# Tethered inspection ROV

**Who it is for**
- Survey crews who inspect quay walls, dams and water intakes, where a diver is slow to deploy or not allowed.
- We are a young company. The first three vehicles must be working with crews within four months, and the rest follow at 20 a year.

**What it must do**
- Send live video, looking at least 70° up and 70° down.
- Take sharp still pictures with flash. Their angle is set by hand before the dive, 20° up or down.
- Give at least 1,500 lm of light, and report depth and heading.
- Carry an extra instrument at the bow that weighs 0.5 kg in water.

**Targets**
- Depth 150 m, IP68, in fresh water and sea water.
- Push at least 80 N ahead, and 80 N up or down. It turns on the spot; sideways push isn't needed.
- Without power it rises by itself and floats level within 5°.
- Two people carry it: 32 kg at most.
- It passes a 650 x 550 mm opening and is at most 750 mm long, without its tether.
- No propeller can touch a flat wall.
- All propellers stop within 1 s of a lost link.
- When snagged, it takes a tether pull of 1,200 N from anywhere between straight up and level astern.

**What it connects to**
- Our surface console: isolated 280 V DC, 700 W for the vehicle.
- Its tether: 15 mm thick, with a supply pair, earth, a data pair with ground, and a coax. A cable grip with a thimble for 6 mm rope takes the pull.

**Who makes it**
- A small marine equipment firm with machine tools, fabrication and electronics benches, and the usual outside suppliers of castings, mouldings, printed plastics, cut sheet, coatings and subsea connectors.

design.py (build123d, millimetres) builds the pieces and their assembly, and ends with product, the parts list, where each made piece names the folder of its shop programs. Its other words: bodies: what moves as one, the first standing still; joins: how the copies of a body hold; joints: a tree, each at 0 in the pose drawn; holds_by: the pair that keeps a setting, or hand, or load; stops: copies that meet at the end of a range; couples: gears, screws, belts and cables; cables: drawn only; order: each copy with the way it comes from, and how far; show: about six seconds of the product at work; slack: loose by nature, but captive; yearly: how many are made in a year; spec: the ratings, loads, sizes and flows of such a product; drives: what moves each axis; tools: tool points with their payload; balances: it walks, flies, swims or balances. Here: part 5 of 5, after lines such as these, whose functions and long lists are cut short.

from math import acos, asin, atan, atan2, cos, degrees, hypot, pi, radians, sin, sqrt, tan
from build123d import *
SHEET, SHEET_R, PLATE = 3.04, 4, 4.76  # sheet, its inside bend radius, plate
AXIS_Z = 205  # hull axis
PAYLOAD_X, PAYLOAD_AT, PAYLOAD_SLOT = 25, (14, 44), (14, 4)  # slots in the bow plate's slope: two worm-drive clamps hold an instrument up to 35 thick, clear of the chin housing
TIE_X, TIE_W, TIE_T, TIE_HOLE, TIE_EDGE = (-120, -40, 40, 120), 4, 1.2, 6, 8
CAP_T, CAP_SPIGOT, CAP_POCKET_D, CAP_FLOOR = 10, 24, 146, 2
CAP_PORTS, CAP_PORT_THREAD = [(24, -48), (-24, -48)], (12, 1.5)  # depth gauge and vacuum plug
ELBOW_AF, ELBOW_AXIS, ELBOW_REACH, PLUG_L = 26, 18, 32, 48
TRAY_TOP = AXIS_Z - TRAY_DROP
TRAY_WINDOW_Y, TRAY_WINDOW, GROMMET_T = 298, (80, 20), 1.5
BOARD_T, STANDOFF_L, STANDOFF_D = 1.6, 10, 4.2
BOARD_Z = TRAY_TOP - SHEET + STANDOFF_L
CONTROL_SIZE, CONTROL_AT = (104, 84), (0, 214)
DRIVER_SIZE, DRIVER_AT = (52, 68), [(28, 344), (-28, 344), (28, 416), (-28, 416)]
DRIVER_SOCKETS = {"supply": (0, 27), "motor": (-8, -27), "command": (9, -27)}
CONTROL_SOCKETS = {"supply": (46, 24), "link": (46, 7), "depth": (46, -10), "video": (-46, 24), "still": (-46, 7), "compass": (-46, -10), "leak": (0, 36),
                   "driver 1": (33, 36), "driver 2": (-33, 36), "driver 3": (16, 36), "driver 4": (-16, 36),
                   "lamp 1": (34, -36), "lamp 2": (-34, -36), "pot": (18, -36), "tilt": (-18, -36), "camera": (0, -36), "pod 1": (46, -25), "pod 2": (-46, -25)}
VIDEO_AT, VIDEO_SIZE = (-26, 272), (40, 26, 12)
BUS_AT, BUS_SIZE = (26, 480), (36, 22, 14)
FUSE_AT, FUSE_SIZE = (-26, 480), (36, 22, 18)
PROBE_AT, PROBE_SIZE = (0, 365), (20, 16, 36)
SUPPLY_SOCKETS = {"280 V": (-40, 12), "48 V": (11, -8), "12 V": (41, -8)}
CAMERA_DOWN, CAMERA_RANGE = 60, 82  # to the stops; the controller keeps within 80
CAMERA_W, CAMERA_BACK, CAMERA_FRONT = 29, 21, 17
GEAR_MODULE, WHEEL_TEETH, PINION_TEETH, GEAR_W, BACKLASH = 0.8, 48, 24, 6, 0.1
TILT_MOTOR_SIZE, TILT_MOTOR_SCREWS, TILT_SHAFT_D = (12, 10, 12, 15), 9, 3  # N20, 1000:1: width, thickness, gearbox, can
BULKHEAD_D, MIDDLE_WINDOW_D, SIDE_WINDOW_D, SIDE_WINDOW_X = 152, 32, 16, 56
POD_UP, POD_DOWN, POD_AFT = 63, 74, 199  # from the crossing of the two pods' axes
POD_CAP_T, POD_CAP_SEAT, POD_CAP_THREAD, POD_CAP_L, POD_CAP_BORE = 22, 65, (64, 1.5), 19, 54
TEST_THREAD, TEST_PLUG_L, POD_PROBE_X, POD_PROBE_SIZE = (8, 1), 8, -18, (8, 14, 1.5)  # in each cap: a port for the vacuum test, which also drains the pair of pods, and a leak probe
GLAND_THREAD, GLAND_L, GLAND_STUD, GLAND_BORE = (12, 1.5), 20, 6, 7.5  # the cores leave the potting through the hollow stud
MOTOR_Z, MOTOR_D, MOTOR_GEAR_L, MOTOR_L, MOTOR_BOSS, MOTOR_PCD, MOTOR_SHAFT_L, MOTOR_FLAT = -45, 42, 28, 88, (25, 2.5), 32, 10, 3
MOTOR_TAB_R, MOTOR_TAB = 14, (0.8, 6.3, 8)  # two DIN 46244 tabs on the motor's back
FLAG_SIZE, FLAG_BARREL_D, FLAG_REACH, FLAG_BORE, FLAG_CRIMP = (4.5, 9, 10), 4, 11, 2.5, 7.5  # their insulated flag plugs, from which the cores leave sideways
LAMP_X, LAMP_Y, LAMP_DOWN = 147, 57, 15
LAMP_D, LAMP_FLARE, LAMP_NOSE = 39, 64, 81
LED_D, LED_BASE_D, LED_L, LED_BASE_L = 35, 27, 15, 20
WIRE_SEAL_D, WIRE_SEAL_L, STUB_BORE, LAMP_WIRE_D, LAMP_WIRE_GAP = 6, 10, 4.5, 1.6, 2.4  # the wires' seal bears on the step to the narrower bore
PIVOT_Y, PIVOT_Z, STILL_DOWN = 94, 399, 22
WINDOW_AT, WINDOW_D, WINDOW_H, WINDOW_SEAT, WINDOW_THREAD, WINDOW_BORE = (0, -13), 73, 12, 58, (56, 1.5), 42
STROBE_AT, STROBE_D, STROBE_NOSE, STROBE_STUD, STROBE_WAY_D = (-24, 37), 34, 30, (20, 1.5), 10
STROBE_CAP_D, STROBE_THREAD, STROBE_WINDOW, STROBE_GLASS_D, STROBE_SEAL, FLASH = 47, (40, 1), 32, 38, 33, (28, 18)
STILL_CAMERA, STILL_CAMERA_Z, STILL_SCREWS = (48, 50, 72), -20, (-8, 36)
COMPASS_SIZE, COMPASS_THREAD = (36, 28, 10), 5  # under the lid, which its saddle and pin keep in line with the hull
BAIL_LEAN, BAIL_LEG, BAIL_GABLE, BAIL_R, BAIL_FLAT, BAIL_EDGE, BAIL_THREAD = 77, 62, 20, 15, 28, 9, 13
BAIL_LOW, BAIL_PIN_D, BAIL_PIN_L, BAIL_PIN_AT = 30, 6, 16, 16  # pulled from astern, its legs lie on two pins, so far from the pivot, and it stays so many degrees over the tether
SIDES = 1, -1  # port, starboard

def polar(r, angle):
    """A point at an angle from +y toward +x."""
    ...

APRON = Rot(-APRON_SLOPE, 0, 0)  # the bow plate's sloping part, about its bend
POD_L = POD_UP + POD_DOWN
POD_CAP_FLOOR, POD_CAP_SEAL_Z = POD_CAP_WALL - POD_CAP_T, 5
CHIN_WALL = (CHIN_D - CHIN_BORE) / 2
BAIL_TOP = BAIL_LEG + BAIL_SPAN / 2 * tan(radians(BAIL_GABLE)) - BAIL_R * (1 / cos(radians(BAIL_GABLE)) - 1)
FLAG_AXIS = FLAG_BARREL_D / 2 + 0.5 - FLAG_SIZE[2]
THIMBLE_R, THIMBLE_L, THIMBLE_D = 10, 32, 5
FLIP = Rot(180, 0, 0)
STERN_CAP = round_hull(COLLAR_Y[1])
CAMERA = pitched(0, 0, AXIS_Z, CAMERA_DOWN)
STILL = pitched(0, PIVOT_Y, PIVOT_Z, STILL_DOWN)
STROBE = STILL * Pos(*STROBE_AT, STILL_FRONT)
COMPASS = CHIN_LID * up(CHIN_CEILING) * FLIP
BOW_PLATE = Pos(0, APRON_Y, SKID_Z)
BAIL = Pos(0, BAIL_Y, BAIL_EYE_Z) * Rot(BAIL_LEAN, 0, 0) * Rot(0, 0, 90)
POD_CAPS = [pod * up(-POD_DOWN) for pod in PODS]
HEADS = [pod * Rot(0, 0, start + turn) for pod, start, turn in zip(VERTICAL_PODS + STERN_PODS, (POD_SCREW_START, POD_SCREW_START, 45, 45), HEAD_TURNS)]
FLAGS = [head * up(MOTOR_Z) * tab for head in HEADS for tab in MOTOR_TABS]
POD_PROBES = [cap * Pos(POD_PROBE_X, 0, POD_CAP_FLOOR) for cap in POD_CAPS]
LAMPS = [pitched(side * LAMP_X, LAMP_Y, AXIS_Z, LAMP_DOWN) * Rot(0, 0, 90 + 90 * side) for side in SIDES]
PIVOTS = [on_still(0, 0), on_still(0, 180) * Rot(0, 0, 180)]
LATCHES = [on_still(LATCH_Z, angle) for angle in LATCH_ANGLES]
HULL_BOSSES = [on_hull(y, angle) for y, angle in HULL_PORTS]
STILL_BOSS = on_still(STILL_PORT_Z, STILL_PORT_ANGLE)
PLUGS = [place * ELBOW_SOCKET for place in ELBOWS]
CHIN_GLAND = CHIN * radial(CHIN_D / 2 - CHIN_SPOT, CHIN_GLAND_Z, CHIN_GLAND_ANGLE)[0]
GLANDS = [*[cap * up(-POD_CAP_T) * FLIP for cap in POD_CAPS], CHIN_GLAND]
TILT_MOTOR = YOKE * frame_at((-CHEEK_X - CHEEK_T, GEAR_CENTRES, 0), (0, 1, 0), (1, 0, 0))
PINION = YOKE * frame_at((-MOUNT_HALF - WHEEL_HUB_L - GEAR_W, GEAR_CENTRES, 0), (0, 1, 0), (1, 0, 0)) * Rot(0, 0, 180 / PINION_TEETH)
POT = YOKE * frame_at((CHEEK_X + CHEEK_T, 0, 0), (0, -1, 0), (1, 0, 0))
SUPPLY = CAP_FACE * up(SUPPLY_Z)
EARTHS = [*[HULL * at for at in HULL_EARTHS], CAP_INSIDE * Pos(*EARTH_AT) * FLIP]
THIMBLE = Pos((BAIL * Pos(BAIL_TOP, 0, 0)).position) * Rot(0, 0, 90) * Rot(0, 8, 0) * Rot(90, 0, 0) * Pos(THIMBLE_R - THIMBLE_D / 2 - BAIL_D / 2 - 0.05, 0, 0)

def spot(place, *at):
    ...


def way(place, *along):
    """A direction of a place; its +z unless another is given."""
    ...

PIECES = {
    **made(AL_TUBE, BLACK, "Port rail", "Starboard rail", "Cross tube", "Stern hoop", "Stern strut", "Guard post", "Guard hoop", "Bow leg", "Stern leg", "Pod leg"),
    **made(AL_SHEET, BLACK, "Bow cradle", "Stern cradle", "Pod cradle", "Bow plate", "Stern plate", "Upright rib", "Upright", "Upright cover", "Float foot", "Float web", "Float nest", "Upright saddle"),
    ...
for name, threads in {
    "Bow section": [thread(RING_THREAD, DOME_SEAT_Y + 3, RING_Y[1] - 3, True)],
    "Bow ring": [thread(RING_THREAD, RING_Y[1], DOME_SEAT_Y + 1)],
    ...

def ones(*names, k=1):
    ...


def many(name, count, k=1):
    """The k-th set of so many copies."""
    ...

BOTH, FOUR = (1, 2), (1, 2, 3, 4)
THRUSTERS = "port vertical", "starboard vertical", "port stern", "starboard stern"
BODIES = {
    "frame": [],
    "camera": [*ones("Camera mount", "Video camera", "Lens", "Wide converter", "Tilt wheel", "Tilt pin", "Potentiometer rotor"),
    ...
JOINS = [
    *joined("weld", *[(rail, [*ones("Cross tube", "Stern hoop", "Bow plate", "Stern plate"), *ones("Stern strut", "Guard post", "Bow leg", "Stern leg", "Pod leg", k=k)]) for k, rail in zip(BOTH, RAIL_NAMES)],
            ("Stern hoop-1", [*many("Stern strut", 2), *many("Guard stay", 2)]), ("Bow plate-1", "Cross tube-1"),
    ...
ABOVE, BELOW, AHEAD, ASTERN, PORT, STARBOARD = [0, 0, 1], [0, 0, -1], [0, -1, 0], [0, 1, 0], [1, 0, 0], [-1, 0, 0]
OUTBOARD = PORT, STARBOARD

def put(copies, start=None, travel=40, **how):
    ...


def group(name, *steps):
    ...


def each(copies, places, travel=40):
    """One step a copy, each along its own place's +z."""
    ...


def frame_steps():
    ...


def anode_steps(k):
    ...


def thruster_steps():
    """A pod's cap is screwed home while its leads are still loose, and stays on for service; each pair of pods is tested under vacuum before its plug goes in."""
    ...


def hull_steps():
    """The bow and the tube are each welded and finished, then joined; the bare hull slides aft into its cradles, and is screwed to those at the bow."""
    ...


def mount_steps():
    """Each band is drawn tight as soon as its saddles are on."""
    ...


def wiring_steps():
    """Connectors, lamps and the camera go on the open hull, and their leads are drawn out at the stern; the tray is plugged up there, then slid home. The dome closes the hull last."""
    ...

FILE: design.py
def float_steps():
    steps = []
    for k in BOTH:
        steps += [group(f"float {k}", put(f"Float tube-{k}"), put(f"Float end-{2 * k - 1}", AHEAD), put(f"Float end-{2 * k}", ASTERN)), put(f"@float {k}", ABOVE, 80),
                  put(many("Float band", 2, k), in_place="opened")]
    return steps


def still_camera_steps():
    front, back = way(STILL), way(STILL * FLIP)
    steps = [group("window", put("Window sleeve-1"), put("Sleeve seal-1", back), *[put(copy, front) for copy in (*ones("Window seal", "Window washer", "Window glass"), "Window washer-2", "Window retainer-1")]),
             group("lid", put("Housing lid-1"), put("Lid seal-1", front), put("Camera shelf-1", front), put(many("Shelf screw", 2), front), put("Still camera-1", way(STILL, 0, 1, 0), 60),
                   put(many("Still camera screw", 2), way(STILL, 0, -1, 0)), put("Lid handle-1", back), put(many("Handle screw", 2), back), *anode_steps(4)),
             group("still camera", put("Still housing-1"), *each(many("Pivot boss", 2), PIVOTS), put("Housing boss-1", way(STILL_BOSS)), *each(many("Latch pad", 4), LATCHES),
                   *each(many("Stop pin", 2), PIVOTS), put("Lid pin-1", back), put("@window", front), put("Window nut-1", back, 130),
                   *[put(copy, front) for copy in ones("Strobe seal", "Strobe body", "Flash", "Strobe glass seal", "Strobe glass", "Strobe cushion", "Strobe cap")],
                   put("Camera connector-2", way(STILL_BOSS)), put("@lid", back, 135),
                   *each(many("Latch", 4), LATCHES), *[put(many("Latch screw", 2, k), way(place)) for k, place in zip(FOUR, LATCHES)],
                   put("Camera plug-2", way(PLUGS[-1]), 20), *each(many("Friction washer", 2), PIVOTS))]
    for k, housing in ((2, [put("@still camera", path=[[10, 0, 0], [0, 0, 200]])]), (1, [])):
        out = OUTBOARD[k - 1]
        steps += [*[put(copy, path=[[14 * c for c in out], [0, 0, 240]]) for copy in ones("Upright", "Upright cover", k=k)], put(many("Upright screw", 4, k), out), *housing]
    return [*steps, put("Clamp knob-1", PORT), put("Clamp knob-2", STARBOARD)]


def lamp_steps(k):
    out, front = OUTBOARD[k - 1], way(LAMPS[k - 1])
    return [*[put(copy, out) for copy in ones("Stub seal", "Lamp stub", "Wire seal", "Spigot seal", k=k)],
            group(f"lamp {k}", put(f"Lamp cap-{k}"), *[put(copy, front) for copy in ones("Lamp cap seal", "Lamp body", "Lamp LED", "Lamp glass seal", "Lamp glass", "Lamp cushion", "Lamp bezel", k=k)]),
            put(f"@lamp {k}", out, 25), put(f"Lamp screw-{k}", way(LAMPS[k - 1] * FLIP), 20)]


# ---------------------------------------------------------------- cables
def cable(d, finish, *corners, body="frame", ends_on=None, radius=500):
    """A run through corners, each rounded as far as its straights allow; ends_on: the body that carries its last two points."""
    points = [Vector(corner) for corner in corners]
    runs = [b - a for a, b in zip(points, points[1:])]
    room = [run.length * (1 if i in (0, len(runs) - 1) else 0.5) for i, run in enumerate(runs)]
    marks = [(points[0], runs[0])]
    for i, corner in enumerate(points[1:-1]):
        a, b = runs[i].normalized(), runs[i + 1].normalized()
        tangent = min(*room[i:i + 2], radius * tan(radians(a.get_angle(b) / 2)))
        crown = (b - a).normalized() * tangent * tan(radians(a.get_angle(b) / 4))
        marks += [(corner - a * tangent, a), (corner + crown, a + b), (corner + b * tangent, b)]
    marks.append((points[-1], runs[-1]))
    marks = [mark for mark, after in zip(marks, marks[1:]) if (after[0] - mark[0]).length > 1] + marks[-1:]
    bodies = [body] * (len(marks) - 2) + [ends_on or body] * 2
    return {"d": d, "finish": finish, "through": [[on, [round(c, 2) for c in at], [round(c, 4) for c in heading.normalized()]] for on, (at, heading) in zip(bodies, marks)]}


def wires(d, shift, *corners, colours=("red plastic", "black plastic"), **how):
    """Single cores side by side, one shift apart."""
    middle = (len(colours) - 1) / 2
    return [cable(d, colour, *[Vector(*corner) + Vector(*shift) * (k - middle) for corner in corners], **how) for k, colour in enumerate(colours)]


def socket(board_at, at, height):
    """From a socket straight up to a height."""
    x, y = board_at[0] + at[0], board_at[1] + at[1]
    return [(x, y, BOARD_Z + BOARD_T), (x, y, height)]


def control(name, height):
    return socket(CONTROL_AT, CONTROL_SOCKETS[name], height)


def driver(k, name, height):
    return socket(DRIVER_AT[k], DRIVER_SOCKETS[name], height)


def leaving(place, start, length, *across):
    """Two points along a place's z."""
    return [spot(place, *(across or (0, 0)), z) for z in (start, start + length)]


def inlet(k, length, *across):
    """From the inner end of a connector into the hull."""
    return leaving(HULL_BOSSES[k], 1, -length, *across)


def on_module(at, size, x, y, height):
    return [(at[0] + x, at[1] + y, TRAY_TOP + size[2]), (at[0] + x, at[1] + y, height)]


def supply(name, length):
    """From a socket of the supply board forward through the cover."""
    return leaving(SUPPLY, BOARD_T, length, *SUPPLY_SOCKETS[name])


def lug(k, length):
    """From an earth lug's barrel straight on."""
    return [spot(EARTHS[k], 0, y, 2.2) for y in (15, 15 + length)]


def to_flag(place):
    """Into a flag plug's barrel."""
    return [spot(place, 0, FLAG_REACH + y, FLAG_AXIS) for y in (10, -FLAG_CRIMP)]


def service_loop(side, y):
    """One turn round the bay behind the bulkhead; it pays out 440 as the tray is drawn."""
    turn = [(polar(72, side * (90 - 30 * k)), y - k / 4) for k in range(1, 12)]
    return [(side * SIDE_WINDOW_X, y + 16, AXIS_Z), *[(x, at, AXIS_Z + z) for (x, z), at in turn], (side * SIDE_WINDOW_X, y - 19, AXIS_Z)]


def wrap(run, d, finish, first, last):
    """A hose or a tape over a stretch of a cable."""
    return {"d": d, "finish": finish, "through": run["through"][first:last]}


def tie_round(run, d, mark):
    """A cable tie on a hose."""
    body, at, heading = run["through"][mark]
    return cable(d, "black plastic", at, Vector(*at) + Vector(*heading) * TIE_W, body=body)


def back(points):
    return points[::-1]


RED, BLUE, SIGNAL, COAX, RUBBER, EARTH = "red plastic", "blue plastic", "grey plastic", "black plastic", "black rubber", "#8fbf2f plastic"
TAPE = "#9aa0a6 plastic"
UNDER_TRAY = TRAY_TOP - 18


def outside_cables():
    rise, loop = [(0, 420, 380), (0, 590, 386)], [(18, 720, 382), (80, 862, 295), (108, 902, 150), (92, 780, 62), (40, 690, 9)]
    wrapped = [(150, 292, 58), (132, 196, 58), (52, 190, 56)]
    up_the_bow = [(50, 140, 108), (55, 70, 106), (118, 72, 180), (116, 71, 222), (94, 56, 282), (88, 128, 290), (90, 216, 330)]
    hose = cable(11, "#d9c3b0 plastic", *leaving(PLUGS[3], PLUG_L, 32), (184, 228, 98), (172, 198, 96), *back(leaving(CHIN_GLAND, GLAND_L + 10, 37)))
    compass_lead = {"d": 6, "finish": SIGNAL, "through": [*hose["through"], ["frame", spot(CHIN_GLAND, 0, 0, GLAND_L), way(CHIN_GLAND * FLIP)]]}  # in a hose against chafing, which ends short of the penetrator
    camera_lead = cable(9, "#4a5058 rubber", *leaving(PLUGS[4], PLUG_L, 48), *wrapped, *up_the_bow, *back(leaving(PLUGS[5], PLUG_L, 36)), ends_on="still camera")
    cables = [cable(15, "#e6c680 plastic", *leaving(PLUGS[0], PLUG_L, 40), *rise, *loop, (-120, 660, 9), (-380, 700, 9)),
              cable(18, "#3a3420 plastic", (0, 580, 385.6), rise[1], *loop, (-40, 675, 9)),
              cable(6, RUBBER, (0, 590, 393), (0, 470, 394), (0, 380, 386), spot(THIMBLE, THIMBLE_L + 5, 0, 0), ends_on="bail"),  # its cord
              hose, compass_lead, camera_lead, wrap(hose, 13, TAPE, 2, 8), tie_round(hose, 15, 2), wrap(camera_lead, 12, TAPE, 5, 9)]
    for k, side in enumerate(SIDES):
        cables.append(cable(7, RUBBER, *leaving(PLUGS[k + 1], PLUG_L, 26), (side * 110, 415, 72), (side * 125, 335, 44), *back(leaving(GLANDS[k], GLAND_L, 28))))
    return cables


def power_cables():
    cables = [cable(5, RED, *inlet(0, 26, 0, -2.8), *back(on_module(FUSE_AT, FUSE_SIZE, -8, -4, 265)), radius=18),
              cable(2.5, EARTH, *inlet(0, 36, -4.2, -3.6), *back(lug(0, 9)), radius=8),  # the tether's earth core, green and yellow
              cable(2.5, EARTH, *lug(1, 9), (12, 300, 266), *back(lug(2, 8)), radius=8),  # from the hull to the cap
              cable(5, RED, *on_module(FUSE_AT, FUSE_SIZE, SUPPLY_SOCKETS["280 V"][0] - FUSE_AT[0], 2, AXIS_Z + SUPPLY_SOCKETS["280 V"][1]), supply("280 V", 0)[0], radius=15),
              cable(5, RED, *supply("48 V", 46), on_module(BUS_AT, BUS_SIZE, SUPPLY_SOCKETS["48 V"][0] - BUS_AT[0], 4, 0)[0]),
              cable(3, BLUE, *supply("12 V", 44), on_module(BUS_AT, BUS_SIZE, SUPPLY_SOCKETS["12 V"][0] - BUS_AT[0], 6, 0)[0]),
              cable(3, BLUE, *on_module(BUS_AT, BUS_SIZE, 15, 0, 240), *back(control("supply", 240)))]
    for k, (side, height) in enumerate(zip(SIDES * 2, (222, 228, 204, 210))):
        lane, rise, slot = ((22, -29, 28, -21)[k], TRAY_WINDOW_Y + (3 if k > 1 else -5.5)), 208 if k > 1 else 194, -2.5 if k > 1 else 2.5
        cables += [cable(4, RED, *on_module(BUS_AT, BUS_SIZE, (8, -8, 1, -15)[k], -4, height), *back(driver(k, "supply", height))),
                   cable(4, BLUE, *driver(k, "motor", rise), (*lane, rise), (*lane, UNDER_TRAY + 14), *back(inlet(1 + k % 2, 18, 0, slot))),
                   cable(3, SIGNAL, *control(f"driver {k + 1}", height - 2), *back(driver(k, "command", height - 2)))]
    for k, cap in enumerate(POD_CAPS):
        stud = -POD_L - POD_CAP_T - MOTOR_Z + MOTOR_L  # from the vertical motor's back to the penetrator
        for side, colour, own, stern in zip(SIDES, (RED, COAX), FLAGS[2 * k:], FLAGS[2 * k + 4:]):
            riser = [spot(cap, side * 0.95, y, z) for y, z in ((2.5, -POD_CAP_T), (2.5, POD_CAP_FLOOR + 4), (24, POD_CAP_FLOOR + 4), (24, POD_DOWN), (42, POD_DOWN))]
            cables += [cable(1.8, colour, *[spot(own, -MOTOR_TAB_R, y, z) for y, z in ((1.1, stud), (1.1, FLAG_AXIS), (FLAG_REACH + 10, FLAG_AXIS))], *to_flag(own)),
                       cable(1.8, colour, *riser, spot(stern, -MOTOR_TAB_R, FLAG_REACH + 10, FLAG_AXIS - 4), *to_flag(stern))]
    return cables


def signal_cables():
    window = lambda x: [(x, TRAY_WINDOW_Y, 196), (x, TRAY_WINDOW_Y, UNDER_TRAY)]
    to_flash = lambda side: back(leaving(STROBE, STROBE_NOSE - FLASH[1] - 4, side * 5 - 56, 0, side))
    cables = [cable(3, COAX, *inlet(0, 50, -2.7, 2.2), *back(on_module(VIDEO_AT, VIDEO_SIZE, 14, 0, 215))),
              cable(3, SIGNAL, *inlet(0, 60, 2.7, 2.2), *back(control("link", 225))),
              cable(2.5, BLUE, *control("video", 200), *back(on_module(VIDEO_AT, VIDEO_SIZE, -14, 0, 200))),
              cable(3, SIGNAL, *control("depth", 253), *back(leaving(STERN_CAP, -CAP_FLOOR, -60, *CAP_PORTS[0]))),
              cable(3, SIGNAL, *control("compass", 232), (-6, TRAY_WINDOW_Y, 232), window(-6)[1], *back(inlet(3, 28))),
              cable(3, SIGNAL, *control("still", 223), (-12, TRAY_WINDOW_Y, 223), window(-12)[1], (-24, 365, UNDER_TRAY), *back(inlet(4, 28, -2, 0))),
              cable(3, COAX, *on_module(VIDEO_AT, VIDEO_SIZE, 6, 0, 198), *window(8), (24, 365, UNDER_TRAY), *back(inlet(4, 28, 2, 0))),
              cable(2.5, SIGNAL, *control("leak", 196), *window(1), (1, PROBE_AT[1] - PROBE_SIZE[1] / 2, UNDER_TRAY)),
              *wires(1.2, (1.5, 0, 0), *control("pot", 201), *service_loop(1, 126), (SIDE_WINDOW_X, 90, 201), (SIDE_WINDOW_X, 60, 201), (54, 48, 198), *back(leaving(POT * Rot(0, -90, 0), 13, 20, 4.5, 0)), colours=(RED, "white plastic", COAX)),
              *[cable(1.2, colour, *[(x + side, y, z) for x, y, z in (*control("tilt", 201), *service_loop(-1, 122), (-SIDE_WINDOW_X, 90, 201), (-SIDE_WINDOW_X, 60, 201))], (-72, 46, 194 - side),
                      *back(leaving(TILT_MOTOR * Pos(-4 * side, 0, -1.2 - sum(TILT_MOTOR_SIZE[2:])) * Rot(90, 0, 0), 0.9, 9)))
                for side, colour in zip(SIDES, (RED, COAX))],
              cable(3, COAX, *on_module(VIDEO_AT, VIDEO_SIZE, -4, 0, 222), (0, 165, 222), *service_loop(1, 117), (0, 88, 198), (0, 54, 198), (0, 42, 234), *back(leaving(CAMERA, -CAMERA_BACK - 3, -8)), ends_on="camera"),
              *wires(1.2, (1.4, 0, 0), *control("camera", 216), (-46, 150, 216), *service_loop(-1, 113), (-4, 86, 198), (-4, 54, 198), (-3, 42, 234), *back(leaving(CAMERA, -CAMERA_BACK, -11, -6, 0)), ends_on="camera"),
              cable(3, SIGNAL, *leaving(CHIN_GLAND, 0, -CHIN_WALL - 14), spot(COMPASS, 10, -COMPASS_SIZE[1] / 2, COMPASS_SIZE[2] / 2)),
              *wires(1.6, way(STILL, 0, 2.4, 0), *leaving(STILL_BOSS, 1, -20), spot(STILL, 36, -13, 10), spot(STILL, STILL_CAMERA[0] / 2, -13, 0), colours=(RED, COAX, "white plastic", SIGNAL), body="still camera"),
              *wires(1.4, way(STILL, 1.6, 0, 0), *leaving(STILL_BOSS, 1, -14, 0, -4), spot(STILL, 40, 24, 40), *to_flash(1), body="still camera"),  # the flash's supply
              *wires(1.2, way(STILL, 1.6, 0, 0), spot(STILL, -15, WINDOW_AT[1] + STILL_CAMERA[1] / 2, 30), *to_flash(-1), colours=("white plastic", SIGNAL), body="still camera")]  # its trigger
    for k, (side, lamp) in enumerate(zip(SIDES, LAMPS)):
        cables += wires(LAMP_WIRE_D, (2.5, 0, LAMP_WIRE_GAP), *control(f"lamp {k + 1}", 207), (side * SIDE_WINDOW_X, 146, 207), *service_loop(side, 106 + 2 * side), (side * SIDE_WINDOW_X, LAMP_Y, AXIS_Z),
                        *leaving(lamp, 0, LAMP_NOSE - LED_L - LED_BASE_L), radius=6)
    for k, (side, cap, probe) in enumerate(zip(SIDES, POD_CAPS, POD_PROBES)):
        lane = side * 35, TRAY_WINDOW_Y
        cables += [cable(2.5, SIGNAL, *control(f"pod {k + 1}", 212), (side * 35, 212, 212), (*lane, 212), (*lane, UNDER_TRAY + 12), *back(inlet(1 + k, 16, side * 4.5, 0))),
                   *wires(1, (0, 1.1, 0), *[spot(cap, -1.4, -2.2, z) for z in (-POD_CAP_T, POD_CAP_FLOOR + 3)], spot(probe, POD_PROBE_SIZE[0] / 2, -2.2, POD_PROBE_SIZE[2]), colours=("white plastic", SIGNAL))]
    return cables


TILT_RANGE = [-CAMERA_RANGE - CAMERA_DOWN, CAMERA_RANGE - CAMERA_DOWN]
TILT_RATIO = WHEEL_TEETH / PINION_TEETH

product = {
    "name": "Tethered underwater inspection ROV",
    "yearly": 20,
    "pieces": PIECES,
    "bodies": BODIES,
    "joins": JOINS,
    "joints": [
        {"name": "camera tilt", "type": "hinge", "on": "frame", "moves": "camera", "at": spot(CAMERA), "axis": PORT, "range": TILT_RANGE},
        {"name": "tilt pinion", "type": "hinge", "on": "frame", "moves": "pinion", "at": spot(PINION), "axis": PORT},
        *[{"name": name, "type": "hinge", "on": "frame", "moves": f"{name} rotor", "at": spot(head), "axis": way(head)} for name, head in zip(THRUSTERS, HEADS)],
        {"name": "still pitch", "type": "hinge", "on": "frame", "moves": "still camera", "at": spot(STILL), "axis": PORT, "range": [-2 * STILL_DOWN, 0], "holds_by": ["Friction washer-1", "Upright-1"]},
        {"name": "bail", "type": "hinge", "on": "frame", "moves": "bail", "at": spot(BAIL), "axis": PORT, "slack": True},
    ],
    "stops": [*[{"joint": "still pitch", "at": at, "between": ["Stop pin-1", "Upright-1"]} for at in (-2 * STILL_DOWN, 0)],
              *[{"joint": "camera tilt", "at": at, "between": ["Tilt pin-1", stop]} for at, stop in zip(back(TILT_RANGE), many("Tilt stop", 2))],
              {"joint": "bail", "at": BAIL_LOW - BAIL_LEAN, "between": ["Tether bail-1", "Bail stop-1"]}],
    "couples": [{"follows": "tilt pinion", "drive": "camera tilt", "ratio": -TILT_RATIO, "between": ["Tilt pinion-1", "Tilt wheel-1"]}],
    "drives": [
        {"joint": "camera tilt", "by": ["Tilt motor-1", "Tilt motor shaft-1"], "rated": 0.3, "peak": 0.45, "speed": 90},
        # Held still, a propeller takes the rated torque at 1100 rpm, which the motor gives at 2.7 A and the full duty of 95%, and pushes 46 N; the peak is the drivers' trip at 3.2 A.
        *[{"joint": name, "by": ones("Thruster motor", "Motor shaft", k=k), "rated": 0.82, "peak": 0.97, "speed": 6600} for k, name in zip(FOUR, THRUSTERS)],
    ],
    "tools": [{"on": "Bow plate-1", "at": spot(BOW_PLATE * APRON, 0, -sum(PAYLOAD_AT) / 2, SHEET / 2), "payload_kg": 0.5}],
    "balances": True,
    # Supply: 280 V DC 3 A comes down the tether from the console, which is isolated and watches the insulation, and whose latching stop button opens the supply's contactor; a 4 A fuse lies in the live core.
    #   The supply board carries the varistor, a blocking diode, the input capacitors and their bleeder, and both converters; the diode leaves the connector's contacts dead as soon as the plug is off.
    #   The tether's 8 poles: 280 V and its return, earth, the link's A, B and ground, and one coax. The earth core has a screw of its own on the hull, and a second lead bonds the stern cap.
    # 48 V 12.5 A, thruster converter: through the bus block to four driver boards, which make their own gate supply; two motors and their pods' leak probe share each feed connector and lead.
    #   Each board measures the current in the motor's lead and trips by itself at 3.2 A, so all four draw 12.2 A at most; the controller ramps the commands, and holds a fouled thruster to 2.7 A after 5 s.
    # 12 V 8 A, service converter: through the bus block to the control board, which switches two lamps (0.8 A each), drives the tilt motor (0.2 A),
    #   feeds the video transmitter and the video camera, switches the still camera and its flash (0.4 A each), and works the release; the camera's contact fires the flash.
    #   Each lamp, the still camera, the video, the tilt driver, the compass and the controller has a fuse of its own; a diode and a reservoir carry the controller while another branch's fuse blows.
    # 5 V 0.1 A, control board: its controller, the RS-485 link, tilt potentiometer, depth gauge (I2C) and three leak probes, each on a lead of its own. The compass has a 5 V regulator to itself.
    # A run of 2.5 mm or more is a sheathed cable with all of its cores; only the two earth wires are single cores.
    # The tray comes out 400 still plugged in: the leads from the bow lie in loops behind the bulkhead, and those from the hull's connectors and the cap's earth lead have 450 to spare.
    #   Those in the pods have 200 to spare, which lies in the room where the two pods meet, those in the still and chin housings 150; the tether is slack ahead of its grip. That slack isn't drawn, and the tether ends behind the stern
    # No axis has a brake. The controller switches the drivers off 0.5 s after the last command.
    "cables": [*outside_cables(), *power_cables(), *signal_cables()],
    "order": [*frame_steps(), *thruster_steps(), *hull_steps(), *mount_steps(), *wiring_steps(), *float_steps(), *still_camera_steps()],
    "show": [
        {"light": True, "move": {"camera tilt": -CAMERA_DOWN, "still pitch": -STILL_DOWN}, "seconds": 1},  # the still camera is set by hand, before the dive
        {"move": {"port vertical": -720, "starboard vertical": 720}, "seconds": 1.5, "steady": True},
        {"move": {"port stern": 1080, "starboard stern": -1080, "camera tilt": -120}, "seconds": 2, "steady": True},
        {"move": {"port stern": 1800, "starboard stern": -360, "port vertical": 0, "starboard vertical": 0, "camera tilt": 0}, "seconds": 1.5, "steady": True},
    ],
    "spec": {"grams": 28000,
             "volts": 280, "watts": 700, "ip": 68,
             "loads": [{"on": "Tether bail-1", "newtons": 1200, "way": way(BAIL, 1, 0, 0), "at": spot(BAIL, BAIL_TOP, 0, 0)}]},  # the tether's pull on a snagged vehicle, along the bail; on land it is carried by its rails
}
